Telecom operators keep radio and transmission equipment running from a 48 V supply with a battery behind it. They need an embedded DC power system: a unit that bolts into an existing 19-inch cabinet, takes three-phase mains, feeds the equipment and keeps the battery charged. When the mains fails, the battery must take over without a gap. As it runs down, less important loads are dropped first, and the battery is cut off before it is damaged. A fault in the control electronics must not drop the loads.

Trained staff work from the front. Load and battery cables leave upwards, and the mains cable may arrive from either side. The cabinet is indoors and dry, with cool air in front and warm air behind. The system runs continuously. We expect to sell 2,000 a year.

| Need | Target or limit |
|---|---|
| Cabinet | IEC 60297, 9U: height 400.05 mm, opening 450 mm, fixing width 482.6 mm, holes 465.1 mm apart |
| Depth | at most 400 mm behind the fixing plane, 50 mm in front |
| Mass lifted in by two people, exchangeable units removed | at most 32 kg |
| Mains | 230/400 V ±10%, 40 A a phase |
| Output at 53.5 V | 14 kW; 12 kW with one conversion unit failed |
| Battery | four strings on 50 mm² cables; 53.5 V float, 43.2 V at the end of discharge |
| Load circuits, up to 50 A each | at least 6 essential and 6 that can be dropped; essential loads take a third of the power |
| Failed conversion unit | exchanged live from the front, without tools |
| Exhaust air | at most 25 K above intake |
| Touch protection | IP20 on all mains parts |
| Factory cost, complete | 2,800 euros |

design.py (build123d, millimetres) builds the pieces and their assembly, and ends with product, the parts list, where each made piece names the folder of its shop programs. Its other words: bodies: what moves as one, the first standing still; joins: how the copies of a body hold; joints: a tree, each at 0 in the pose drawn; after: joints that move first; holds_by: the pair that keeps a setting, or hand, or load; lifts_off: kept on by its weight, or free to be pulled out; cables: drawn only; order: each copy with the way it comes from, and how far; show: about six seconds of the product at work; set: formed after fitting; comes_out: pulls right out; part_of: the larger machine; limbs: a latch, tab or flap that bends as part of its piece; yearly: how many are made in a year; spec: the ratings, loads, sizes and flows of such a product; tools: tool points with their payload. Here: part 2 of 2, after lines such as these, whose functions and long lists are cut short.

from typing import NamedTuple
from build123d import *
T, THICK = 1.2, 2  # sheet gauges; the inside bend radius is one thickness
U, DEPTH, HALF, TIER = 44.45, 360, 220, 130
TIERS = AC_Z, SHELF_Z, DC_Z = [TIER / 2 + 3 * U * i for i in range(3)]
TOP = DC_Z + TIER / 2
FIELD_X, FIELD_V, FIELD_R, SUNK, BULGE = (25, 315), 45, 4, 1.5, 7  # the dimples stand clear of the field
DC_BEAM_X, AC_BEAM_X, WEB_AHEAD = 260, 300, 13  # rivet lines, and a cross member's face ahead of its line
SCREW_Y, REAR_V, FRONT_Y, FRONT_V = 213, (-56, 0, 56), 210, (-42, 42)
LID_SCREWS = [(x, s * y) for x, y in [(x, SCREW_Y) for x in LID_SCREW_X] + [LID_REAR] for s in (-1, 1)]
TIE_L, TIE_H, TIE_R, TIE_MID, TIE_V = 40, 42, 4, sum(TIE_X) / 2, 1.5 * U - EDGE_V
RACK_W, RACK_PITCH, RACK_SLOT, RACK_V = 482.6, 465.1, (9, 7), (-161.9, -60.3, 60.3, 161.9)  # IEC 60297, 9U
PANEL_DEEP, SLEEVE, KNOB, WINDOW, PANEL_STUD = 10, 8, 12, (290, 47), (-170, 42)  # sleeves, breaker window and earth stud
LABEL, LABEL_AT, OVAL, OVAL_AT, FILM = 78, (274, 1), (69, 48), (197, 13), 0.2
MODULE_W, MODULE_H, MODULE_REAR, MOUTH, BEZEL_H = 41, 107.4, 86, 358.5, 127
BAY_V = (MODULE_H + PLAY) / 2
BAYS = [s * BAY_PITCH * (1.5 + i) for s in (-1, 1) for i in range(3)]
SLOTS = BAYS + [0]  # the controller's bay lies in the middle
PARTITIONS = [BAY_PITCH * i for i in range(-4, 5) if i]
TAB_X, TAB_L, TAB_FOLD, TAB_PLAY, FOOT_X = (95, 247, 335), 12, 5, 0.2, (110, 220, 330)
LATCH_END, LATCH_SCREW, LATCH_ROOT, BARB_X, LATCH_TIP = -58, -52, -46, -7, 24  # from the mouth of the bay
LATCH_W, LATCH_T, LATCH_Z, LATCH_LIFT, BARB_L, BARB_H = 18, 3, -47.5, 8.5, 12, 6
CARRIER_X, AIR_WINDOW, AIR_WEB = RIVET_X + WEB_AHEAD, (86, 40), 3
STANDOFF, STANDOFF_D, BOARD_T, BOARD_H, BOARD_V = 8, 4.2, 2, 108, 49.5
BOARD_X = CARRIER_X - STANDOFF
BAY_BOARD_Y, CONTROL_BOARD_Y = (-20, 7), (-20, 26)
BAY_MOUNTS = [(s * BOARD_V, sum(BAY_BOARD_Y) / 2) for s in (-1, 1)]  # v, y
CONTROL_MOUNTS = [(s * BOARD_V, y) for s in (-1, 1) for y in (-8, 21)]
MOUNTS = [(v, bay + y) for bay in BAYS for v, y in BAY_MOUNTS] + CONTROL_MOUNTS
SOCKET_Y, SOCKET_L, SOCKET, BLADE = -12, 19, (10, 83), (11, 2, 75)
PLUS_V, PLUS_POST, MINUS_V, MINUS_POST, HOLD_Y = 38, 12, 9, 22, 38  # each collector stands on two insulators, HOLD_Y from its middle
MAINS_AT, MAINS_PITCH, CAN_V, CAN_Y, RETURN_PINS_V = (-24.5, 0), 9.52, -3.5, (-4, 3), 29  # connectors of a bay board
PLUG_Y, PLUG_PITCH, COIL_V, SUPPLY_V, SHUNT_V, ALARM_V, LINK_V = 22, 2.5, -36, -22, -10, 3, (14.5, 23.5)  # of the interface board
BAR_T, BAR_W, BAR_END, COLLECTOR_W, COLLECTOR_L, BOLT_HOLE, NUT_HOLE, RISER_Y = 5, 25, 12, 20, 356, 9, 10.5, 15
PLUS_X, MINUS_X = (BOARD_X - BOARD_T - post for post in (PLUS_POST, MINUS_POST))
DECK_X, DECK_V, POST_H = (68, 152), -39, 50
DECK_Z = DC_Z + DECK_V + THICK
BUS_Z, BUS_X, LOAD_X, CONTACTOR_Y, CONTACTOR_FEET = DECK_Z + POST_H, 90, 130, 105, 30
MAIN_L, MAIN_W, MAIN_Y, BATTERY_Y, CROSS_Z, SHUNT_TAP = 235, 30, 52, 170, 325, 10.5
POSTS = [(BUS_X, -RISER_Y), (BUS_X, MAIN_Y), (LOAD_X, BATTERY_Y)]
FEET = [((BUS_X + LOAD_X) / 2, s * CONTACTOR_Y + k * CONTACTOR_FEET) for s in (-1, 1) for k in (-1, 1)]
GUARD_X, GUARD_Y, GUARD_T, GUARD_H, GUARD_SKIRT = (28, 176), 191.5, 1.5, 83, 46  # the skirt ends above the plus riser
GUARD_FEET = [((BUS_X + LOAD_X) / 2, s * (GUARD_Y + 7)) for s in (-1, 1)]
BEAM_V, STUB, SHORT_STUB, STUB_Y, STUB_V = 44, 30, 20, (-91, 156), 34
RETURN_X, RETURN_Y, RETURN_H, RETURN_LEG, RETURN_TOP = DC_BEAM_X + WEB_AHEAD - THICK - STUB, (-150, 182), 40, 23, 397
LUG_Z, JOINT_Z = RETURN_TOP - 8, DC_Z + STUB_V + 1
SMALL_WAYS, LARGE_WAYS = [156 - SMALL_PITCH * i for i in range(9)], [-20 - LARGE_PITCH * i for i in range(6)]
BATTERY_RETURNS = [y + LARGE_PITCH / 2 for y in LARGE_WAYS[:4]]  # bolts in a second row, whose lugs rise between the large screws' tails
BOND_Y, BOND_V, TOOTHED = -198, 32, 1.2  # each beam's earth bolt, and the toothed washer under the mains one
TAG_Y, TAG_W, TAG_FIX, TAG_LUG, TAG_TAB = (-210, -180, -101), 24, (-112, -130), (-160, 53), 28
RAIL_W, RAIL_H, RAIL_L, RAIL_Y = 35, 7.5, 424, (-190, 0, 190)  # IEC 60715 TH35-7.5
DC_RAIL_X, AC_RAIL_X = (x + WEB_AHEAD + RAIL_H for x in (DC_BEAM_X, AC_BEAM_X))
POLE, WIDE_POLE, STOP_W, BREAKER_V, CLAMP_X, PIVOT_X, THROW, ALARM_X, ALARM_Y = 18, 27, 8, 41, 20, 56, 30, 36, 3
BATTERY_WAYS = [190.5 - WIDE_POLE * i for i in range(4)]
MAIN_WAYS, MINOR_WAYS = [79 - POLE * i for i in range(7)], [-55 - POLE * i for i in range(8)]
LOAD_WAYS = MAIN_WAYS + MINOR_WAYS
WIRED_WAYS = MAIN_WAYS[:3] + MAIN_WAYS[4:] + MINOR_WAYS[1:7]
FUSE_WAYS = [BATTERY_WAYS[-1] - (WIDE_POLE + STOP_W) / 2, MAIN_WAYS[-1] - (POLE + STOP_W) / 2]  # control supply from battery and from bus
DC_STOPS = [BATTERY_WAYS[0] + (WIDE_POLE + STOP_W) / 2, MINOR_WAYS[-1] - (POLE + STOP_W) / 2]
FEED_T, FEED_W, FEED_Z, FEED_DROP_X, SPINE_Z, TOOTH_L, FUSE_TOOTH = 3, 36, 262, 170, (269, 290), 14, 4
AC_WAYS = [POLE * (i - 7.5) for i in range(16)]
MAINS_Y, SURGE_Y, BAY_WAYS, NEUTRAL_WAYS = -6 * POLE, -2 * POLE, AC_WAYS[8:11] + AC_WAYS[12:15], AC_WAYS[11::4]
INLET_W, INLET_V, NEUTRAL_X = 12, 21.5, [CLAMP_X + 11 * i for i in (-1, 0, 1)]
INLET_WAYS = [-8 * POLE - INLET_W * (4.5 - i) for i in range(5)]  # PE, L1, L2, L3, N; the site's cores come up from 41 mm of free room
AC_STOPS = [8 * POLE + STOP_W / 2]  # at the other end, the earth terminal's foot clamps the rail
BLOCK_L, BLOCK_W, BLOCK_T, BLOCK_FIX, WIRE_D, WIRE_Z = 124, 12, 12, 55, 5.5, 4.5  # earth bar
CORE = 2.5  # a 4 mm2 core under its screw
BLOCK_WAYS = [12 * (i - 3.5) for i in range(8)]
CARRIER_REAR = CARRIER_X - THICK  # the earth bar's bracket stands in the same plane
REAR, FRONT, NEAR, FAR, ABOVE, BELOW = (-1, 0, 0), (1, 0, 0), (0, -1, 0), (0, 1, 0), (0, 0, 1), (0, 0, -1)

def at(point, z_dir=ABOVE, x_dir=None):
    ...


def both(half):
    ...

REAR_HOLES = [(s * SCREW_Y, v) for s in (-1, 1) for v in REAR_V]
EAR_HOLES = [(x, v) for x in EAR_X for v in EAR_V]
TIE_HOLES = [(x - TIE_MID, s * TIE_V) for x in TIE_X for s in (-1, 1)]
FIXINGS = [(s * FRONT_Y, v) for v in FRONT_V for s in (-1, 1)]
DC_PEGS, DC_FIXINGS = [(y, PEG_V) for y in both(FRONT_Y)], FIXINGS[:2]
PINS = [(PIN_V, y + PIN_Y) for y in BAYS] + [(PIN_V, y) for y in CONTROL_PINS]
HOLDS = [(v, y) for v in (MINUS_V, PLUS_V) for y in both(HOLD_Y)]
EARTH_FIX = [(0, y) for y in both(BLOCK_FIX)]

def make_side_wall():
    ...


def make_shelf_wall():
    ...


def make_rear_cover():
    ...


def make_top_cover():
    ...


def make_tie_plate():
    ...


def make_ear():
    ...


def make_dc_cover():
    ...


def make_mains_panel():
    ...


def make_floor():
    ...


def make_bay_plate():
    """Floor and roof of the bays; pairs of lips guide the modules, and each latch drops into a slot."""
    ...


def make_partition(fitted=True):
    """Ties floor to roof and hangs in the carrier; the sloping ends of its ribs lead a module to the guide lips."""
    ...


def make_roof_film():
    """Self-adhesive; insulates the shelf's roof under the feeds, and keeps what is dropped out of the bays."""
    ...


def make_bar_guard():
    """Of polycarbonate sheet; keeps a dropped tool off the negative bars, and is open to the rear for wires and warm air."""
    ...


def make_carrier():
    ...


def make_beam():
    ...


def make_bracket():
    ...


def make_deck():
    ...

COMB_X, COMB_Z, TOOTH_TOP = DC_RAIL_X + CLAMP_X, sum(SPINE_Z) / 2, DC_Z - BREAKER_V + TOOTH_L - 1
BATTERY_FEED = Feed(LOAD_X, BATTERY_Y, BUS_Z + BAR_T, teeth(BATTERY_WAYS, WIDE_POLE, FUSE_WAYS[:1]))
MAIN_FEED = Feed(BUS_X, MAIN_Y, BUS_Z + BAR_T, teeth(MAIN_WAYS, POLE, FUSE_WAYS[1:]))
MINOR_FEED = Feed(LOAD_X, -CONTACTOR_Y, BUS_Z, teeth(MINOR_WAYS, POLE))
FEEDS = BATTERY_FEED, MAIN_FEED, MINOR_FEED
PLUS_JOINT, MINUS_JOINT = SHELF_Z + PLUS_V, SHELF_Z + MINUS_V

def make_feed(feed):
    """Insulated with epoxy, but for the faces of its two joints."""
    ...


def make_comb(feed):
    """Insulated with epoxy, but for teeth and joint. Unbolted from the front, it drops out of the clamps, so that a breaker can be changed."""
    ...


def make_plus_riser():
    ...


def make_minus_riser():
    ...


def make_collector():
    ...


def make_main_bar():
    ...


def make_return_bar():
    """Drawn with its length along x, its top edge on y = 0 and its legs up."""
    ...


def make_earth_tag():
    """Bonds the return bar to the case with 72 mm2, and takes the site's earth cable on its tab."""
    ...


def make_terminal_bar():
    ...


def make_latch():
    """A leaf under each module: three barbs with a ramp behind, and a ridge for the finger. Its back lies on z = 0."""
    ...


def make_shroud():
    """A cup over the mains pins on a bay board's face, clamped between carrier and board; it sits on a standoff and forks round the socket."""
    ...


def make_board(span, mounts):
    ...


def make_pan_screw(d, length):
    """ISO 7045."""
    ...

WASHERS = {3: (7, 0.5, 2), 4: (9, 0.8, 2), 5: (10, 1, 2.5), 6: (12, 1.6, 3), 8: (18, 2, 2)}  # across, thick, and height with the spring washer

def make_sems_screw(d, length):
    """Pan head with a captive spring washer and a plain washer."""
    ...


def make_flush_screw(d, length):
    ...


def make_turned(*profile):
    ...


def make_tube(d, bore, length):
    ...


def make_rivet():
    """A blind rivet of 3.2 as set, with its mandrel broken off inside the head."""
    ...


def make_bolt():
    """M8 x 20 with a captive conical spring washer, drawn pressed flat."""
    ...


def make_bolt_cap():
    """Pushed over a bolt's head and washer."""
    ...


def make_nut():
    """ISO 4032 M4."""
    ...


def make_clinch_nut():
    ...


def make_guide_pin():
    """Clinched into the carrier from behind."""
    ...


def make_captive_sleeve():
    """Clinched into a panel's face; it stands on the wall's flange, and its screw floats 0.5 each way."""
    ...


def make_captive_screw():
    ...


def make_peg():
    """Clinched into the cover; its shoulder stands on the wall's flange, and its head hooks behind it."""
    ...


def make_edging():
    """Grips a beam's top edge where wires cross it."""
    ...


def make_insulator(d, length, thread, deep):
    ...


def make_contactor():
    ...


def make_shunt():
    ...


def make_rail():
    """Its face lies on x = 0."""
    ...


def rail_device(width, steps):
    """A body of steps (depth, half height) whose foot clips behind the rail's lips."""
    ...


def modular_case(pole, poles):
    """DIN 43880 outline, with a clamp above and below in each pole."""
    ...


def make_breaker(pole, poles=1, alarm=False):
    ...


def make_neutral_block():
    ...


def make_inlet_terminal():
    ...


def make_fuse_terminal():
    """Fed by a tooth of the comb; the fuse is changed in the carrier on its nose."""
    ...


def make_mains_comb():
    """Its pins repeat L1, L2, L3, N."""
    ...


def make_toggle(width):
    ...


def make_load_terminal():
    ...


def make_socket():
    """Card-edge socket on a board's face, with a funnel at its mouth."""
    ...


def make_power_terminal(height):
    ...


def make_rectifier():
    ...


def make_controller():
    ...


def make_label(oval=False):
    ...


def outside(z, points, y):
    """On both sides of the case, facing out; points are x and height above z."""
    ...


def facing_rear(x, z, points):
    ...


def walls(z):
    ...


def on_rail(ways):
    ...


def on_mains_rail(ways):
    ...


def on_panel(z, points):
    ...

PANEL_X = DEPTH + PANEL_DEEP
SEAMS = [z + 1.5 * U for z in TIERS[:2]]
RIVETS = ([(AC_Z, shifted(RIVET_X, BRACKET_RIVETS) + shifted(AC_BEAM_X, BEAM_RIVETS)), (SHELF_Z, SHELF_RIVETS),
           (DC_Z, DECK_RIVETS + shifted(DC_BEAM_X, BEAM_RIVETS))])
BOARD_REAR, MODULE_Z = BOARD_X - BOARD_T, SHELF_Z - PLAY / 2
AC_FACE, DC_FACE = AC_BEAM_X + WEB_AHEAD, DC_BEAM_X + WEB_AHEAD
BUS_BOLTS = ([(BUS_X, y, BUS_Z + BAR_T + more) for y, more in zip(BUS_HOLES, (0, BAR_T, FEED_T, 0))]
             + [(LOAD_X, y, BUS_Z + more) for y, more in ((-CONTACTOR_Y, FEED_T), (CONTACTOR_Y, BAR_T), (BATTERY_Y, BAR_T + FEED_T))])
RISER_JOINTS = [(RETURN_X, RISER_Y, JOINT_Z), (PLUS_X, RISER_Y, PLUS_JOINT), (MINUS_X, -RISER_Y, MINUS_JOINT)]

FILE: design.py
EARTH_JOINTS = [(AC_FACE - THICK, BOND_Y, AC_Z + BOND_V, THICK + TOOTHED), (DC_FACE - THICK - FEED_T, BOND_Y, DC_Z + BOND_V, THICK + FEED_T),
                (RETURN_X, TAG_LUG[0], DC_Z + TAG_LUG[1], FEED_T)]  # the nut's face, and the grip ahead of it

WIRE_SCREW_UP = WIRE_Z - WIRE_D / 2 + CORE + 10  # the head stands clear of the bar while the tip presses the core; one way is free
SEMS = {"Rear screw": (3, 8), "Board screw": (3, 8), "Rail screw": (4, 8), "Contactor screw": (4, 10), "Guard screw": (4, 8), "Bar screw": (4, 20), "Post screw": (4, 14),
        "Collector screw": (5, 14), "Tag screw": (6, 12), "Small lug screw": (5, 20), "Large lug screw": (6, 20)}

if __name__ == "__main__":
    side_wall, shelf_wall, rear_cover, tie_plate, ear = make_side_wall(), make_shelf_wall(), make_rear_cover(), make_tie_plate(), make_ear()
    bay_plate, partition, shroud, beam, rail, collector = make_bay_plate(), make_partition(), make_shroud(), make_beam(), make_rail(), make_collector()
    sems = {piece: make_sems_screw(*size) for piece, size in SEMS.items()}
    flush3, flush4, rivet, bolt, nut = make_flush_screw(3, 5), make_flush_screw(4, 6), make_rivet(), make_bolt(), make_clinch_nut()
    wire_screw, latch_screw, sleeve, captive_screw, peg = make_pan_screw(4, 10), make_pan_screw(3, 6), make_captive_sleeve(), make_captive_screw(), make_peg()
    post, stub, short_stub, contactor = make_insulator(30, POST_H, 8, 19), make_insulator(18, STUB, 4, 12), make_insulator(18, SHORT_STUB, 4, 8), make_contactor()
    load_breaker, toggle, load_terminal, cap = make_breaker(POLE, alarm=True), make_toggle(POLE), make_load_terminal(), make_bolt_cap()
    battery_breaker, battery_toggle, stop = make_breaker(WIDE_POLE, alarm=True), make_toggle(WIDE_POLE), rail_device(STOP_W, [(30, INLET_V)])
    bay_breaker, neutral_block, inlet, fuse, edging = make_breaker(POLE), make_neutral_block(), make_inlet_terminal(), make_fuse_terminal(), make_edging()
    bay_board, socket, standoff = make_board(BAY_BOARD_Y, BAY_MOUNTS), make_socket(), make_tube(STANDOFF_D, 3, STANDOFF)
    plus_terminal, minus_terminal = make_power_terminal(PLUS_POST), make_power_terminal(MINUS_POST)
    rectifier, latch, pin = make_rectifier(), make_latch(), make_guide_pin()
    assembly = Compound(children=[
        *[p * side_wall for p in walls(AC_Z) + walls(DC_Z)],  # Side wall
        *[p * shelf_wall for p in walls(SHELF_Z)],  # Shelf wall
        *[at((-T, 0, z), FRONT) * rear_cover for z in TIERS],  # Rear cover
        *[at((-T, y, z + v), REAR) * sems["Rear screw"] for z in TIERS for y, v in REAR_HOLES],  # Rear screw
        Pos(0, 0, TOP) * make_top_cover(),  # Top cover-1
        *[Pos(x, y, TOP + T) * flush3 for x, y in LID_SCREWS],  # Top screw
        *[p * tie_plate for p in outside(0, [(TIE_MID, z) for z in SEAMS], HALF)],  # Tie plate
        *[p * flush4 for p in outside(0, [(TIE_MID + x, z + v) for z in SEAMS for x, v in TIE_HOLES], HALF + THICK)],  # Tie screw
        *[p * ear for p in outside(SHELF_Z, [(0, 0)], HALF)],  # Ear
        *[p * flush4 for p in outside(SHELF_Z, EAR_HOLES, HALF + THICK)],  # Ear screw
        *[p * rivet for z, points in RIVETS for p in outside(z, points, HALF - SUNK)],  # Rivet
        at((LABEL_AT[0], SUNK - HALF, SHELF_Z + LABEL_AT[1]), NEAR) * make_label(),  # Rating label-1
        at((OVAL_AT[0], SUNK - HALF, SHELF_Z + OVAL_AT[1]), NEAR) * make_label(oval=True),  # Inspection label-1
        at((PANEL_X, 0, DC_Z), REAR, NEAR) * make_dc_cover(),  # DC cover-1
        at((PANEL_X, 0, AC_Z), REAR, NEAR) * make_mains_panel(),  # Mains panel-1
        *[p * sleeve for p in on_panel(DC_Z, DC_FIXINGS)],  # Cover sleeve
        *[p * captive_screw for p in on_panel(DC_Z, DC_FIXINGS)],  # Thumb screw
        *[p * sleeve for p in on_panel(AC_Z, FIXINGS)],  # Panel sleeve
        *[p * captive_screw for p in on_panel(AC_Z, FIXINGS)],  # Panel screw
        *[p * peg for p in on_panel(DC_Z, DC_PEGS)],  # Cover peg
        at((PANEL_X, PANEL_STUD[0], AC_Z + PANEL_STUD[1]), REAR) * make_turned((0, 0), (2, 0), (2, 9.5), (1.55, 10), (0, 10)),  # Panel stud-1
        at((PANEL_X - T, PANEL_STUD[0], AC_Z + PANEL_STUD[1]), REAR) * make_nut(),  # Panel nut-1
        Pos(0, 0, T) * make_floor(),  # Floor-1
        *[p * beam for x, z in ((AC_FACE, AC_Z), (DC_FACE, DC_Z)) for p in facing_rear(x, z, [(0, 0)])],  # Beam
        *[Pos(x, 0, z) * rail for x, z in ((AC_RAIL_X, AC_Z), (DC_RAIL_X, DC_Z))],  # DIN rail
        *[at((x - RAIL_H + 1, y, z), FRONT) * sems["Rail screw"] for x, z in ((AC_RAIL_X, AC_Z), (DC_RAIL_X, DC_Z)) for y in RAIL_Y],  # Rail screw
        *[Pos(x - THICK / 2, y, z + BEAM_V) * edging for x, y, z in ((AC_FACE, 4 * POLE, AC_Z), (DC_FACE, 5, DC_Z))],  # Edge strip

        Pos(AC_RAIL_X, INLET_WAYS[0], AC_Z) * inlet,  # Earth terminal-1
        *[p * inlet for p in on_mains_rail(INLET_WAYS[1:])],  # Inlet terminal
        Pos(AC_RAIL_X, MAINS_Y, AC_Z) * make_breaker(POLE, 4),  # Mains breaker-1
        Pos(AC_RAIL_X, MAINS_Y, AC_Z) * make_toggle(4 * POLE),  # Mains toggle-1
        Pos(AC_RAIL_X, SURGE_Y, AC_Z) * modular_case(POLE, 4),  # Surge protector-1
        *[p * bay_breaker for p in on_mains_rail(BAY_WAYS)],  # Bay breaker
        *[p * toggle for p in on_mains_rail(BAY_WAYS)],  # Bay toggle
        *[p * neutral_block for p in on_mains_rail(NEUTRAL_WAYS)],  # Neutral block
        Pos(AC_RAIL_X + CLAMP_X, 0, AC_Z - BREAKER_V) * make_mains_comb(),  # Mains comb-1
        *[p * stop for p in on_mains_rail(AC_STOPS) + on_rail(DC_STOPS)],  # End stop
        at((CARRIER_X, 0, AC_Z), REAR, ABOVE) * make_bracket(),  # Bracket-1
        at((CARRIER_REAR, 0, AC_Z), REAR) * make_terminal_bar(),  # Terminal bar-1
        *[at((CARRIER_REAR - WIRE_SCREW_UP, y, AC_Z), REAR) * wire_screw for y in BLOCK_WAYS],  # Wire screw
        *[p * sems["Bar screw"] for p in facing_rear(CARRIER_REAR - BLOCK_T, AC_Z, EARTH_FIX)],  # Bar screw
        at((AC_FACE, BOND_Y, AC_Z + BOND_V), FRONT) * make_tube(15, 8.4, TOOTHED),  # Toothed washer-1
        *[at((x + grip, y, z), FRONT) * bolt for x, y, z, grip in EARTH_JOINTS],  # Earth bolt
        *[at((x, y, z), REAR) * nut for x, y, z, _ in EARTH_JOINTS],  # Earth nut
        *[p * stub for p in facing_rear(CARRIER_REAR, SHELF_Z, HOLDS[:2]) + facing_rear(DC_FACE - THICK, DC_Z, [(STUB_V, y) for y in STUB_Y])],  # Small insulator
        *[p * short_stub for p in facing_rear(CARRIER_REAR, SHELF_Z, HOLDS[2:])],  # Short insulator
        *[at((CARRIER_X, y, SHELF_Z + v), FRONT) * flush4 for v, y in HOLDS],  # Insulator screw
        *[at((DC_FACE, y, DC_Z + STUB_V), FRONT) * flush4 for y in STUB_Y],  # Insulator screw
        *[at((0, 0, SHELF_Z + s * (BAY_V + T)), (0, 0, -s)) * bay_plate for s in (-1, 1)],  # Bay plate
        *[at((0, y + T / 2, SHELF_Z), NEAR) * partition for y in PARTITIONS],  # Partition

        *[at((x, y, SHELF_Z + s * TIER / 2), (0, 0, s)) * flush3 for s in (-1, 1) for x in FOOT_X for y in both(SCREW_Y)],  # Shelf screw
        Pos(0, 0, SHELF_Z + BAY_V + T) * make_roof_film(),  # Roof film-1
        at((CARRIER_X, 0, SHELF_Z), REAR, ABOVE) * make_carrier(),  # Carrier-1
        *[p * standoff for p in facing_rear(CARRIER_X, SHELF_Z, MOUNTS)],  # Standoff
        *[at((CARRIER_REAR, y, SHELF_Z + v), FRONT) * pin for v, y in PINS],  # Guide pin
        *[p * shroud for p in facing_rear(CARRIER_REAR, SHELF_Z, [(0, y) for y in BAYS])],  # Shroud
        *[p * bay_board for p in facing_rear(BOARD_X, SHELF_Z, [(0, y) for y in BAYS])],  # Bay board
        at((BOARD_X, 0, SHELF_Z), REAR, ABOVE) * make_board(CONTROL_BOARD_Y, CONTROL_MOUNTS),  # Interface board-1
        *[p * sems["Board screw"] for p in facing_rear(BOARD_REAR, SHELF_Z, MOUNTS)],  # Board screw
        *[Pos(BOARD_X, y + SOCKET_Y, SHELF_Z) * socket for y in BAYS],  # Rectifier socket
        Pos(BOARD_X, SOCKET_Y, SHELF_Z) * socket,  # Controller socket-1
        *[p * plus_terminal for p in facing_rear(BOARD_REAR, PLUS_JOINT, [(0, y) for y in BAYS])],  # Plus terminal
        *[p * minus_terminal for p in facing_rear(BOARD_REAR, MINUS_JOINT, [(0, y) for y in BAYS])],  # Minus terminal
        *[at((x, 0, z), REAR, way) * collector for x, z, way in ((PLUS_X, PLUS_JOINT, FAR), (MINUS_X, MINUS_JOINT, NEAR))],  # Collector bar
        *[at((x - BAR_T, y, z), REAR) * sems["Collector screw"] for x, _, z in RISER_JOINTS[1:] for y in BAYS],  # Collector screw
        *[Pos(MOUTH, y, MODULE_Z) * rectifier for y in BAYS],  # Rectifier
        Pos(MOUTH, 0, MODULE_Z) * make_controller(),  # Controller-1
        *[at((MOUTH, y, MODULE_Z + LATCH_Z), BELOW) * latch for y in SLOTS],  # Latch
        *[at((MOUTH + LATCH_SCREW, y, MODULE_Z + LATCH_Z - LATCH_T), BELOW) * latch_screw for y in SLOTS],  # Latch screw
        Pos(0, 0, DC_Z + DECK_V) * make_deck(),  # Deck-1
        *[Pos(x, y, DECK_Z) * post for x, y in POSTS],  # Insulator
        *[Pos((BUS_X + LOAD_X) / 2, y, DECK_Z) * contactor for y in both(CONTACTOR_Y)],  # Contactor
        *[Pos(x, y, DECK_Z + 3) * sems["Contactor screw"] for x, y in FEET],  # Contactor screw
        Pos(0, 0, DECK_Z + GUARD_H - GUARD_T) * make_bar_guard(),  # Bar guard-1
        *[Pos(x, y, DECK_Z + GUARD_T) * sems["Guard screw"] for x, y in GUARD_FEET],  # Guard screw
        Pos(LOAD_X, (CONTACTOR_Y + BATTERY_Y) / 2, BUS_Z) * make_shunt(),  # Shunt-1
        at((BUS_X, 0, BUS_Z), x_dir=FAR) * make_main_bar(),  # Main bar-1
        Pos(0, RISER_Y, 0) * make_plus_riser(),  # Plus riser-1
        Pos(0, -RISER_Y, 0) * make_minus_riser(),  # Minus riser-1
        Pos(0, 0, FEED_Z) * make_feed(BATTERY_FEED),  # Battery feed-1
        Pos(0, 0, FEED_Z) * make_feed(MAIN_FEED),  # Main feed-1
        Pos(0, 0, FEED_Z) * make_feed(MINOR_FEED),  # Minor feed-1
        at((COMB_X - FEED_T / 2, 0, 0), FRONT) * make_comb(BATTERY_FEED),  # Battery comb-1
        at((COMB_X - FEED_T / 2, 0, 0), FRONT) * make_comb(MAIN_FEED),  # Main comb-1
        at((COMB_X - FEED_T / 2, 0, 0), FRONT) * make_comb(MINOR_FEED),  # Minor comb-1
        *[at((COMB_X + FEED_T / 2, feed.y, COMB_Z), FRONT) * bolt for feed in FEEDS],  # Comb bolt
        *[at((COMB_X + FEED_T / 2, feed.y, COMB_Z), FRONT) * cap for feed in FEEDS],  # Bolt cap
        *[at((COMB_X - 1.5 * FEED_T, feed.y, COMB_Z), REAR) * nut for feed in FEEDS],  # Comb nut
        *[at((x, y, DECK_Z - THICK), BELOW) * bolt for x, y in POSTS],  # Insulator bolt
        *[Pos(p) * bolt for p in BUS_BOLTS],  # Bus bolt
        *[at((x - 2 * BAR_T, y, z), REAR) * bolt for x, y, z in RISER_JOINTS],  # Riser bolt
        *[at(p, FRONT) * nut for p in RISER_JOINTS],  # Riser nut
        at((RETURN_X, 0, RETURN_TOP), REAR) * make_return_bar(),  # Return bar-1
        *[at((x - BAR_T, y, z), REAR) * sems["Post screw"] for x, _, z in RISER_JOINTS[1:] for y in both(HOLD_Y)],  # Post screw
        *[at((RETURN_X - BAR_T, y, DC_Z + STUB_V), REAR) * sems["Post screw"] for y in STUB_Y],  # Post screw
        *[at((RETURN_X, y, LUG_Z), FRONT) * sems["Small lug screw"] for y in SMALL_WAYS],  # Small lug screw
        *[at((RETURN_X, y, LUG_Z), FRONT) * sems["Large lug screw"] for y in LARGE_WAYS],  # Large lug screw
        *[at((RETURN_X - BAR_T, y, JOINT_Z), REAR) * bolt for y in BATTERY_RETURNS],  # Return bolt
        *[at((RETURN_X, y, JOINT_Z), FRONT) * nut for y in BATTERY_RETURNS],  # Return nut
        at((RETURN_X, 0, DC_Z), FRONT) * make_earth_tag(),  # Earth tag-1
        *[at((RETURN_X + FEED_T, y, DC_Z + STUB_V), FRONT) * sems["Tag screw"] for y in TAG_FIX],  # Tag screw
        *[p * fuse for p in on_rail(FUSE_WAYS)],  # Fuse terminal
        *[p * battery_breaker for p in on_rail(BATTERY_WAYS)],  # Battery breaker
        *[p * battery_toggle for p in on_rail(BATTERY_WAYS)],  # Battery toggle
        *[p * load_breaker for p in on_rail(LOAD_WAYS)],  # Load breaker
        *[p * toggle for p in on_rail(LOAD_WAYS)],  # Load toggle
        *[p * Pos(CLAMP_X, 0, BREAKER_V) * load_terminal for p in on_rail(WIRED_WAYS)],  # Load terminal
    ])


def names(piece, last, first=1):
    return [f"{piece}-{n}" for n in range(first, last + 1)]


def put(copies, way, travel=30):
    return {"put": [copies] if isinstance(copies, str) else copies, "from": way, "travel": travel}


def each(copies, way, travel=30):
    return [put(copy, way, travel) for copy in copies]


def from_both_sides(piece, last, first=1, travel=30):
    copies = names(piece, last, first)
    return [put(copies[:len(copies) // 2], NEAR, travel), put(copies[len(copies) // 2:], FAR, travel)]


def group(name, first, *steps):
    return {"group": name, "steps": [{"put": [first]}, *steps]}


def made(name, material="galvanised steel DX51D", finish="zinc steel"):
    return {name: {"folder": name.lower().replace(" ", "_"), "material": material, "finish": finish}}


def bought(pieces, name, material=None, finish="zinc steel", grams=None, threads=()):
    more = {key: value for key, value in (("material", material), ("grams", grams), ("threads", threads)) if value}
    return {piece: {"bought": name, "finish": finish, **more} for piece in pieces.split(", ")}


def thread(d, start, end, male=False, x=0):
    return {"male": male, "d": d, "pitch": {3: 0.5, 4: 0.7, 5: 0.8, 6: 1, 8: 1.25}[d], "from": [x, 0, start], "to": [x, 0, end]}


def wire(d, colour, *corners):
    """Straight runs between corners, with short bends; lugs, plugs and ties are left out"""
    through = []
    for n, (a, b) in enumerate(zip(map(Vector, corners), map(Vector, corners[1:]))):
        way, bend = (b - a).normalized(), min(8, 0.45 * (b - a).length)
        ends = (a + way * bend * (n > 0), b - way * bend * (n < len(corners) - 2))
        through += [["frame", [round(c, 1) for c in p], [round(c, 3) for c in way]] for p in ends]
    return {"d": d, "finish": f"{colour} plastic", "through": through}


def mains_wires():
    """Inlet terminals to mains breaker; live, neutral and earth to each bay; earth leads to the bolt on the beam."""
    x, top, inlet, over, wires = AC_RAIL_X + CLAMP_X, AC_Z + BREAKER_V - 6, AC_Z + INLET_V - 6, AC_Z + 54, []
    colours, earth = ("brown", "black", "grey", "blue"), [(CARRIER_REAR - WIRE_Z, y, AC_Z) for y in BLOCK_WAYS]
    for n, (a, b, colour) in enumerate(zip(INLET_WAYS[1:], AC_WAYS, colours)):
        wires.append(wire(6, colour, (x, a, inlet), (x, a, over), (x + 7 * n - 10, (a + b) / 2, over + 6), (x, b, over), (x, b, top)))
    for n, bay in enumerate(sorted(BAYS)):
        lane, starts = 26 + 4.5 * n, ((x, BAY_WAYS[n], top), (AC_RAIL_X + NEUTRAL_X[n % 3], NEUTRAL_WAYS[n // 3], top), earth[n + 1])
        for i, (start, high, colour) in enumerate(zip(starts, (over - 5, over + 4.5 * (n % 3), over - 20), (colours[n % 3], "blue", "green"))):
            y, z = bay + 12 + 5 * i, SHELF_Z + MAINS_AT[0] + MAINS_PITCH * (i - 1)
            wires.append(wire(4.2, colour, start, (*start[:2], high), (lane, start[1], high), (lane, y, high), (lane, y, z), (BOARD_REAR - 7, y, z), (BOARD_REAR - 7, bay + 3, z)))
    lug, surge, (stud_y, stud_v) = (AC_FACE + 3, BOND_Y, AC_Z + BOND_V), AC_WAYS[4], PANEL_STUD
    clear, beside, slack, stud_z = AC_RAIL_X, INLET_WAYS[0] - INLET_W, AC_Z - 30, AC_Z + stud_v - 4  # the panel's strap hangs in a loop beside the terminals
    return wires + [wire(6, "green", (x, INLET_WAYS[0], inlet), (x, INLET_WAYS[0], over), (clear, BOND_Y + 10, over), lug),
                    wire(5, "green", (x, surge, top), (x, surge, over), (clear, surge, over), (clear, BOND_Y + 30, over), lug),
                    wire(6, "green", lug, (clear, BOND_Y, over + 6), (earth[0][0], BOND_Y, over + 6), (*earth[0][:2], over - 25), earth[0]),
                    wire(3.5, "green", lug, (x - 14, beside, lug[2] - 10), (x - 14, beside, slack), (x + 8, beside, slack),
                         (x + 8, beside, stud_z), (x + 8, stud_y, stud_z), (PANEL_X - 3, stud_y, stud_z))]


def control_wires():
    """Coil, shunt, supply, alarm and CAN wires of the interface board; each lead from a minus bar is fused where it starts."""
    lane, x, low, top, alarm_x = 25, BOARD_REAR - 8, SHELF_Z - 8, DC_Z + BREAKER_V, DC_RAIL_X + ALARM_X
    loom_y, loom_z, ahead, behind, wires = -48, DECK_Z + 10, alarm_x + 6, DC_BEAM_X + 2, []

    def from_row(x, y):
        return [(x, y, top - 3), (x, y, top + 8), (ahead, y, top + 8), (ahead, loom_y, top + 8), (behind, loom_y, top + 8), (behind, loom_y, loom_z), (lane, loom_y, loom_z)]

    taps, loops = [(CONTACTOR_Y + BATTERY_Y) / 2 + y for y in both(SHUNT_TAP)], (BATTERY_WAYS, LOAD_WAYS)
    plugs = {COIL_V: [[(BUS_X - 16, y + dy, DECK_Z + 20), (lane, y + dy, DECK_Z + 20)] for y in both(CONTACTOR_Y) for dy in both(8)],
             SHUNT_V: [[(LOAD_X, y, BUS_Z + 14), (LOAD_X, y, BUS_Z + 26), (lane, y, BUS_Z + 26)] for y in taps],
             SUPPLY_V: [[(PLUS_X - BAR_T - 2, BAYS[3], PLUS_JOINT), (lane, BAYS[3] + 10, PLUS_JOINT)], *[from_row(COMB_X, y) for y in FUSE_WAYS[::-1]]],
             ALARM_V: [from_row(alarm_x, y) for ways in loops for y in (ways[0] + ALARM_Y, ways[-1] - ALARM_Y)]}
    for v, starts in plugs.items():
        for n, start in enumerate(starts):
            z = SHELF_Z + v + PLUG_PITCH * (n - (len(starts) - 1) / 2)
            wires.append(wire(1.8, ("red", "blue")[n % 2], *start, (lane, start[-1][1], low), (lane, PLUG_Y, low), (x - 8, PLUG_Y, low), (x - 8, PLUG_Y, z), (x, PLUG_Y, z)))
    for ways in loops:  # the contacts of each group lie in series
        wires += [wire(1.8, "white", *[(alarm_x, y, z) for y, z in ((a - ALARM_Y, top - 3), (a - ALARM_Y, top + 5), (b + ALARM_Y, top + 5), (b + ALARM_Y, top - 3))])
                  for a, b in zip(ways, ways[1:])]
    # The CAN line runs in and out of each bay board, and both its ends are terminated on the interface board
    ends = [(PLUG_Y, LINK_V[0]), *[(bay + y, CAN_V) for bay in BAYS[3:] + BAYS[2::-1] for y in CAN_Y], (PLUG_Y, LINK_V[1])]
    for (a, a_v), (b, b_v) in zip(ends[::2], ends[1::2]):
        wires.append(wire(2.5, "yellow", (x, a, SHELF_Z + a_v), (x - 10, a, SHELF_Z + a_v), (x - 10, a, low), (x - 10, b, low), (x - 10, b, SHELF_Z + b_v), (x, b, SHELF_Z + b_v)))
    return wires


MODULES = {**{f"bay {n}": f"Rectifier-{n}" for n in range(1, 7)}, "controller": "Controller-1"}

AC_TOGGLES, DC_TOGGLES = ([(f"{kind.lower()} breaker {n}", f"{kind} toggle-{n}", f"{kind} breaker-{n}", (x + PIVOT_X, y, z)) for kind, ways in rows for n, y in enumerate(ways, 1)]
                          for x, z, rows in ((AC_RAIL_X, AC_Z, (("Mains", [MAINS_Y]), ("Bay", BAY_WAYS))), (DC_RAIL_X, DC_Z, (("Battery", BATTERY_WAYS), ("Load", LOAD_WAYS)))))
TOGGLES = AC_TOGGLES + DC_TOGGLES
FED = {"Mains comb-1": ["Mains breaker-1", "Surge protector-1", *names("Bay breaker", len(BAY_WAYS)), *names("Neutral block", 2)],
       "Battery comb-1": names("Battery breaker", len(BATTERY_WAYS)) + ["Fuse terminal-1"], "Main comb-1": names("Load breaker", len(MAIN_WAYS)) + ["Fuse terminal-2"],
       "Minor comb-1": names("Load breaker", len(LOAD_WAYS), len(MAIN_WAYS) + 1)}
INLETS, GROUPS = ["Earth terminal-1", *names("Inlet terminal", 4)], ("Battery", "Main", "Minor")
COVER_SCREWS = {"cover screw 1": 5 * 360, "cover screw 2": 5 * 360}
RECTIFIER = "rectifier module 230 V to 48 V 50 A, 112 W loss, with fuses, fan 40 x 28 12 V 8 W 24 CFM 450 Pa, guarded"
BY_HAND, BY_TOOL = "floating captive panel screw M4, knurled knob", "floating captive panel screw M4, smooth cap, by screwdriver only"
CAPTIVE_THREAD = thread(4, -PANEL_DEEP, -PANEL_DEEP - 3.5, True)
LATCH_THREAD = thread(3, LATCH_Z, LATCH_Z + 6, x=LATCH_SCREW)
BAY_BREAKER, BATTERY_BREAKER = "circuit breaker 1-pole 25 A 230 V, clip-on", "DC circuit breaker 125 A 80 V with auxiliary contact, clip-on"
LOAD_BREAKER = "DC circuit breaker 63 A 80 V with trip alarm contact, clip-on"
CONTROLLER = "plug-in power system controller 48 V 5 W with display and keys"

product = {
    "name": "Embedded 48 V telecom power system, 9U, 300 A",
    "yearly": 2000,
    "part_of": "19-inch telecom cabinet",
    "pieces": {
        **{k: v for name in ("Side wall", "Shelf wall", "Rear cover", "Top cover", "Tie plate", "Floor", "Bay plate", "Carrier", "Beam", "Bracket", "Deck")
           for k, v in made(name).items()},
        **{k: v for name in ("Ear", "DC cover", "Mains panel") for k, v in made(name, "steel DC01", "dark grey paint").items()},
        "Partition": {**made("Partition")["Partition"], "set": True},
        **{k: v for name in ("Return bar", "Earth tag", "Plus riser", "Minus riser", "Collector bar", "Main bar") for k, v in made(name, "copper", "tin").items()},
        **{k: v for name in GROUPS for kind in ("feed", "comb") for k, v in made(f"{name} {kind}", "copper", "blue paint").items()},
        **made("Latch", "PC V0", "blue plastic"), **made("Shroud", "PC V0", "black plastic"), **made("Roof film", "PC V0", "black plastic"), **made("Bar guard", "PC V0", "black plastic"),
        **made("Terminal bar", "brass C360", "brass"), **made("Bay board", "FR4", "green plastic"), **made("Interface board", "FR4", "green plastic"),
        **{k: v for piece, (d, length) in SEMS.items() for k, v in bought(
            piece, f"pan head screw M{d} x {length} with captive spring and plain washers", "steel", threads=[thread(d, 0, WASHERS[d][2] - length, True)]).items()},
        **bought("Latch screw", "pan head screw M3 x 6 with locking patch", "steel", threads=[thread(3, 0, -6, True)]),
        **bought("Wire screw", "ISO7045 M4x10"), **bought("Standoff", "STANDOFF M3x8"), **bought("Panel stud", "STUD M4x10"), **bought("Panel nut", "ISO4032 M4"),
        **bought("Top screw, Shelf screw", "undercut flat head screw for thin sheet M3 x 5", "steel", threads=[thread(3, -1.2, -5, True)]),
        **bought("Tie screw, Ear screw, Insulator screw", "undercut flat head screw for thin sheet M4 x 6", "steel", threads=[thread(4, -1.75, -6, True)]),
        **bought("Insulator bolt, Bus bolt, Riser bolt, Comb bolt, Return bolt, Earth bolt",
                 "hex bolt M8 x 20, class 8.8, with captive conical spring washer", "steel", threads=[thread(8, -1, -18, True)]),
        **bought("Riser nut, Comb nut, Return nut, Earth nut", "self-clinching nut M8", "steel", threads=[thread(8, -2, 5.5)]),
        **bought("Toothed washer", "toothed lock washer DIN 6798 A 8.4", "steel"), **bought("Bolt cap", "push-on insulating cap for M8 hex head, V0", "PVC", "blue plastic"),
        "Rivet": {"bought": "steel blind rivet 3.2 x 8, dome, zinc steel, grip 3 to 5", "material": "mild steel", "finish": "zinc steel", "set": True},
        **bought("Guide pin", "self-clinching tapered guide pin 4 x 30", "stainless steel"),
        **bought("Cover sleeve", BY_HAND, "steel"), **bought("Thumb screw", BY_HAND, "steel", "dark grey plastic", threads=[CAPTIVE_THREAD]),

        **bought("Panel sleeve", BY_TOOL, "steel"), **bought("Panel screw", BY_TOOL, "steel", threads=[CAPTIVE_THREAD]),
        **bought("Cover peg", "self-clinching keyhole standoff, neck 3.5", "steel"), **bought("Edge strip", "clip-on edge protector for 2 mm sheet", "PA6 V0", "black plastic"),
        **bought("Insulator", "standoff insulator 30 x 50, M8 inserts, V0", "bakelite", "dark red plastic", 80, [thread(8, 0, 19), thread(8, POST_H - 19, POST_H)]),
        **bought("Small insulator", "standoff insulator 18 x 30, M4 inserts, V0", "bakelite", "dark red plastic", 16, [thread(4, 0, 12), thread(4, STUB - 12, STUB)]),
        **bought("Short insulator", "standoff insulator 18 x 20, M4 inserts, V0", "bakelite", "dark red plastic", 11, [thread(4, 0, 8), thread(4, SHORT_STUB - 8, SHORT_STUB)]),
        **bought("Contactor", "DC contactor 400 A, normally closed, coil 48 V 6 W", "PA6-GF30 V0", "black plastic", 480,
                 [thread(8, POST_H - 19, POST_H, x=x) for x in both((LOAD_X - BUS_X) / 2)]),
        **bought("Shunt", "manganin shunt 400 A 25 mV, with a fusible 100R resistor in each sense terminal", "brass", "brass"),
        **bought("DIN rail", "DIN rail TH35-7.5 x 424", "steel"),
        **bought("End stop", "DIN rail end stop, clip-on", "PA6 V0", "light grey plastic", 8),
        **bought("Mains breaker", "circuit breaker 4-pole 40 A 400 V, clip-on", "PA6 V0", "white plastic", 460),
        **bought("Mains toggle", "circuit breaker 4-pole 40 A 400 V, clip-on", "PA6 V0", "blue plastic", 8),
        **bought("Surge protector", "surge protector 3+1, 40 kA, clip-on", "PA6 V0", "light grey plastic", 380),
        **bought("Inlet terminal", "feed-through terminal block 16 mm2 76 A 800 V, finger-safe, clip-on", "PA6 V0", "light grey plastic", 24),
        **bought("Earth terminal", "protective earth terminal block 16 mm2, its foot clamps and bonds the rail, clip-on", "PA6 V0", "#7fb02a plastic", 40),
        **bought("Neutral block", "neutral distribution block 63 A, 1 in and 3 out, finger-safe, clip-on", "PA6 V0", "light blue plastic", 50),
        **bought("Mains comb", "insulated comb busbar 3P+N 63 A 400 V, 16 pins", "PC-ABS V0", "light grey plastic", 160),
        **bought("Bay breaker", BAY_BREAKER, "PA6 V0", "white plastic", 105), **bought("Bay toggle", BAY_BREAKER, "PA6 V0", "blue plastic", 2),
        **bought("Fuse terminal", "lever fuse terminal with 5 x 20 ceramic fuse 2 A, breaks 1500 A DC, clip-on", "PA6 V0", "dark grey plastic", 20),
        **bought("Battery breaker", BATTERY_BREAKER, "PA6 V0", "#d4d8e0 plastic", 165), **bought("Battery toggle", BATTERY_BREAKER, "PA6 V0", "blue plastic", 3),
        **bought("Load breaker", LOAD_BREAKER, "PA6 V0", "#d4d8e0 plastic", 105), **bought("Load toggle", LOAD_BREAKER, "PA6 V0", "blue plastic", 2),
        **bought("Load terminal", "insulated pin terminal 25 mm2 for circuit breakers", "PA6 V0", "#c8d2e8 plastic", 12),
        **bought("Rectifier socket", "power card-edge socket connector, 25 A mains, 50 A DC, 4 signals", "PBT-GF30 V0", "black plastic", 25),
        **bought("Controller socket", "card-edge socket connector, 2 x 16 ways", "PBT-GF30 V0", "black plastic", 18),
        **bought("Plus terminal", "board power terminal M5, 12 high, 100 A", "brass", "tin", threads=[thread(5, PLUS_POST - 10, PLUS_POST)]),
        **bought("Minus terminal", "board power terminal M5, 22 high, 100 A", "brass", "tin", threads=[thread(5, MINUS_POST - 10, MINUS_POST)]),
        **bought("Rectifier", RECTIFIER, "steel", "dark grey paint", 1600, [LATCH_THREAD]),
        **bought("Controller", CONTROLLER, "steel", "dark grey paint", 900, [LATCH_THREAD]),
        **bought("Rating label", "self-adhesive rating label 78 x 78", "PET", "white plastic"),
        **bought("Inspection label", "self-adhesive oval label 69 x 48", "PET", "#e4e8ee plastic"),
    },
    "bodies": {
        "frame": ["Side wall-1"], "cover": ["DC cover-1", *names("Cover sleeve", 2), *names("Cover peg", 2)],
        **{name: [f"Thumb screw-{name[-1]}"] for name in COVER_SCREWS},
        **{name: [copy, f"Latch-{n}", f"Latch screw-{n}"] for n, (name, copy) in enumerate(MODULES.items(), 1)},
        **{name: [toggle] for name, toggle, _, _ in TOGGLES},
    },
    "joins": [
        *[["Floor-1", wall, "weld"] for wall in names("Side wall", 2)],  # rows of spot welds
        *[[partition, plate, "stake"] for partition in names("Partition", len(PARTITIONS)) for plate in names("Bay plate", 2)],
        ["Roof film-1", "Bay plate-2", "glue"],
        *[[label, "Shelf wall-1", "glue"] for label in ("Rating label-1", "Inspection label-1")],
        # Each "press" is a clinch: the sheet or bar flows into a groove in the shank
        *[[copy, "DC cover-1", "press"] for copy in names("Cover sleeve", 2) + names("Cover peg", 2)],
        *[[copy, "Mains panel-1", "press"] for copy in names("Panel sleeve", 4) + ["Panel stud-1"]],
        *[[nut, bar, "press"] for nut, bar in zip(names("Riser nut", 3), ("Return bar-1", "Collector bar-1", "Collector bar-2"))],
        *[[nut, "Return bar-1", "press"] for nut in names("Return nut", len(BATTERY_RETURNS))],
        *[[nut, host, "press"] for nut, host in zip(names("Earth nut", 3), ("Beam-1", "Earth tag-1", "Earth tag-1"))],
        *[[f"Comb nut-{n}", f"{name} feed-1", "press"] for n, name in enumerate(GROUPS, 1)],
        *[[copy, "Carrier-1", "press"] for copy in names("Standoff", len(MOUNTS)) + names("Guide pin", len(PINS))],
        *[[f"{piece}-{n}", f"Bay board-{n}", "solder"] for piece in ("Rectifier socket", "Plus terminal", "Minus terminal") for n in range(1, 7)],
        ["Controller socket-1", "Interface board-1", "solder"],
        *[[copy, "DIN rail-1", "snap"] for copy in FED["Mains comb-1"] + INLETS + ["End stop-1"]],
        *[[copy, "DIN rail-2", "snap"] for name in GROUPS for copy in FED[f"{name} comb-1"]], *[[copy, "DIN rail-2", "snap"] for copy in names("End stop", 3, 2)],
        *[[f"Edge strip-{n}", f"Beam-{n}", "clamp"] for n in (1, 2)], *[[f"Bolt cap-{n}", f"Comb bolt-{n}", "press"] for n in (1, 2, 3)],
        *[[comb, device, "clamp"] for comb, devices in FED.items() for device in devices],  # each tooth in its device's lower clamp
        *[[f"Load terminal-{n}", f"Load breaker-{LOAD_WAYS.index(y) + 1}", "clamp"] for n, y in enumerate(WIRED_WAYS, 1)],
    ],
    "joints": [
        {"name": "cover", "type": "slide", "on": "frame", "moves": "cover", "at": [DEPTH, 0, DC_Z], "axis": ABOVE, "range": [0, TIER + 10], "comes_out": True, "lifts_off": True, "after": COVER_SCREWS},
        *[{"name": name, "type": "screw", "on": "frame", "moves": name, "at": [DEPTH, y, DC_Z + v], "axis": FRONT, "pitch": 0.7, "range": [0, turns], "comes_out": True}
          for (name, turns), (y, v) in zip(COVER_SCREWS.items(), DC_FIXINGS)],
        *[{"name": name, "type": "slide", "on": "frame", "moves": name, "at": [MOUTH, y, MODULE_Z], "axis": FRONT, "range": [0, MOUTH - MODULE_REAR + BLADE[0] + 2],
           "comes_out": True, "after": {f"{name} latch": LATCH_LIFT}} for name, y in zip(MODULES, SLOTS)],
        *[{"name": name, "type": "hinge", "on": "frame", "moves": name, "at": pivot, "axis": FAR, "range": [0, 2 * THROW], "holds_by": [toggle, case]}
          for name, toggle, case, pivot in TOGGLES],
    ],
    "limbs": [{"name": f"{name} latch", "of": f"Latch-{n}", "box": [[LATCH_ROOT, -LATCH_W, -1], [LATCH_TIP + 1, LATCH_W, 10]],
               "at": [MOUTH + LATCH_ROOT, y, MODULE_Z + LATCH_Z - LATCH_T / 2], "axis": NEAR, "range": [0, LATCH_LIFT]}
              for n, (name, y) in enumerate(zip(MODULES, SLOTS), 1)],
    "cables": mains_wires() + control_wires(),  # laid before the covers go on; the site's mains, battery and load cables are left out
    "order": [
        group("mains beam", "Beam-1", put("Earth nut-1", REAR), put("Toothed washer-1", FRONT), put("Earth bolt-1", FRONT), put("DIN rail-1", FRONT), put(names("Rail screw", 3), FRONT)),
        group("mains row", "Mains comb-1", *[put([case, toggle], ABOVE) for _, toggle, case, _ in AC_TOGGLES], *each(["Surge protector-1", *names("Neutral block", 2)], ABOVE)),
        group("mains tier", "Floor-1",
              put("Side wall-1", NEAR), put("@mains beam", FAR, 450), put("Bracket-1", FAR, 450), put("Side wall-2", FAR), *from_both_sides("Rivet", 12),
              put("Edge strip-1", ABOVE), *each(["@mains row", *INLETS, "End stop-1"], FRONT, 80),
              put("Terminal bar-1", REAR, 80), put(names("Bar screw", 2) + names("Wire screw", len(BLOCK_WAYS)), REAR, 80)),
        *[group(f"bay board {n}", f"Bay board-{n}", put(f"Rectifier socket-{n}", FRONT), put([f"Plus terminal-{n}", f"Minus terminal-{n}"], REAR)) for n in range(1, 7)],
        group("interface", "Interface board-1", put("Controller socket-1", FRONT)),
        group("backplane", "Carrier-1", put(names("Standoff", len(MOUNTS)), FRONT), put(names("Guide pin", len(PINS)), REAR, 40),
              put(names("Small insulator", 2) + names("Short insulator", 2), REAR), put(names("Insulator screw", len(HOLDS)), FRONT)),
        group("earth tag", "Earth tag-1", put(names("Earth nut", 3, 2), REAR)),
        group("return bar", "Return bar-1", put(["Riser nut-1", *names("Return nut", len(BATTERY_RETURNS))], FRONT), put("@earth tag", FRONT), put(names("Tag screw", 2), FRONT)),
        *[group(name, f"Collector bar-{n}", put(f"Riser nut-{n + 1}", FRONT)) for n, name in enumerate(("plus bar", "minus bar"), 1)],
        *[group(f"{name} feed", f"{name} feed-1", put(f"Comb nut-{n}", REAR)) for n, name in enumerate(GROUPS, 1)],
        group("shelf", "Bay plate-1",
              put(names("Partition", len(PARTITIONS)), ABOVE), put("Bay plate-2", ABOVE), put("@backplane", REAR, 40),
              *from_both_sides("Shelf wall", 2), put(names("Shelf screw", 6), BELOW), put(names("Shelf screw", 12, 7), ABOVE), *from_both_sides("Rivet", 20, 13),
              put("Roof film-1", ABOVE), put(names("Shroud", len(BAYS)), REAR, 80),
              *each([f"@bay board {n}" for n in range(1, 7)] + ["@interface"], REAR, 90), put(names("Board screw", len(MOUNTS)), REAR, 70),
              put("@plus bar", REAR, 60), put(names("Post screw", 2) + names("Collector screw", 6), REAR, 60),
              put("@minus bar", REAR, 60), put(names("Post screw", 4, 3) + names("Collector screw", 12, 7), REAR, 60)),
        group("breaker row", "Beam-2",
              put("DIN rail-2", FRONT), put(names("Rail screw", 6, 4), FRONT), put("Edge strip-2", ABOVE),
              put(names("Small insulator", 4, 3), REAR), put(names("Insulator screw", 6, 5), FRONT),
              put("@return bar", REAR, 60), put(names("Post screw", 6, 5), REAR), put(names("Earth bolt", 3, 2), FRONT, 50),
              put(names("Small lug screw", len(SMALL_WAYS)) + names("Large lug screw", len(LARGE_WAYS)), FRONT),
              put("Plus riser-1", REAR), put(["Riser bolt-1", *names("Return bolt", len(BATTERY_RETURNS))], REAR),
              *[put([case, toggle], FRONT) for _, toggle, case, _ in DC_TOGGLES], put(names("End stop", 3, 2) + names("Fuse terminal", 2), FRONT, 80),
              put(names("Load terminal", len(WIRED_WAYS)), ABOVE)),
        group("deck", "Deck-1",
              put(names("Insulator", 3) + names("Contactor", 2), ABOVE), put(names("Insulator bolt", 3), BELOW), put(names("Contactor screw", 4), ABOVE, 60)),
        group("DC tier", "@deck",
              put("@breaker row", ABOVE, 160), put("Main bar-1", REAR, 110), put("Minus riser-1", ABOVE, 170),
              put("@Main feed", FAR, 200), put("Shunt-1", ABOVE), put("@Battery feed", FAR, 80), put("@Minor feed", NEAR, 150), put(names("Bus bolt", len(BUS_BOLTS)), ABOVE),
              *from_both_sides("Side wall", 4, 3), *from_both_sides("Rivet", 32, 21)),
        *[group(f"{name} module", copy, put(f"Latch-{n}", FRONT, 90), put(f"Latch screw-{n}", BELOW)) for n, (name, copy) in enumerate(MODULES.items(), 1)],
        {"put": ["@mains tier"]}, *from_both_sides("Ear", 2), put("@shelf", REAR, 380), put("@DC tier", ABOVE, 220), *from_both_sides("Ear screw", 24),
        *from_both_sides("Tie plate", 4), *from_both_sides("Tie screw", 16),
        put(names("Riser bolt", 3, 2), REAR, 50),
        {"put": [f"{name} comb-1" for name in GROUPS], "path": [[0, 0, -TOOTH_L], [28, 0, 0], [0, 0, TOOTH_L], [60, 0, 0]]},
        put(names("Comb bolt", 3), FRONT, 90), put(names("Bolt cap", 3), FRONT, 70),
        put("Bar guard-1", ABOVE, 110), put(names("Guard screw", 2), ABOVE, 110),
        put(names("Rear cover", 3), REAR), put(names("Rear screw", 18), REAR), put("Top cover-1", ABOVE), put(names("Top screw", len(LID_SCREWS)), ABOVE),
        group("DC cover", "DC cover-1", put(names("Cover sleeve", 2) + names("Cover peg", 2), REAR)),
        group("mains panel", "Mains panel-1", put(names("Panel sleeve", 4), REAR), put("Panel stud-1", FRONT), put("Panel nut-1", REAR)),
        {"put": ["@DC cover"], "path": [[0, 0, 10], [30, 0, 0]]}, put("@mains panel", FRONT, 40), put(names("Thumb screw", 2) + names("Panel screw", 4), FRONT),
        *each([f"@{name} module" for name in MODULES], FRONT, 300), put(["Rating label-1", "Inspection label-1"], NEAR),
    ],
    "show": [
        *[{"move": move, "seconds": seconds} for bay in ("bay 3", "controller")
          for move, seconds in (({f"{bay} latch": LATCH_LIFT}, 0.3), ({bay: 220}, 1), ({bay: 0}, 1), ({f"{bay} latch": 0}, 0.2))],
        *[{"move": {"mains breaker 1": angle}, "seconds": 0.5} for angle in (2 * THROW, 0)],
    ],
    "spec": {
        "volts": 230, "watts": 16000,  # three phases of 230/400 V and 24 A in, 53.5 V and 300 A out; watts is the output
        "ip": 20,
        "size": [None, RACK_W, TOP + T],
        "mates": [["Ear-1", "rack 19 9U"]],
        "swap": {"pull": FRONT, "grip": "Rectifier-1", "release": "bay 1 latch", "tools": False},  # a module; the subrack itself stays bolted in
        "air": {"in": FRONT, "watts": 670, "rise": 20},
        # A collector is tapped in its middle, so each half carries 150 A; at the end of discharge, 43.2 V, the same 16 kW take 370 A from the battery
        "amps": {"Plus riser-1": 300, "Minus riser-1": 300, "Main bar-1": 370, "Return bar-1": 370, "Collector bar-1": 150, "Collector bar-2": 150,
                 "Battery feed-1": 370, "Main feed-1": 125, "Minor feed-1": 245},
    },
}
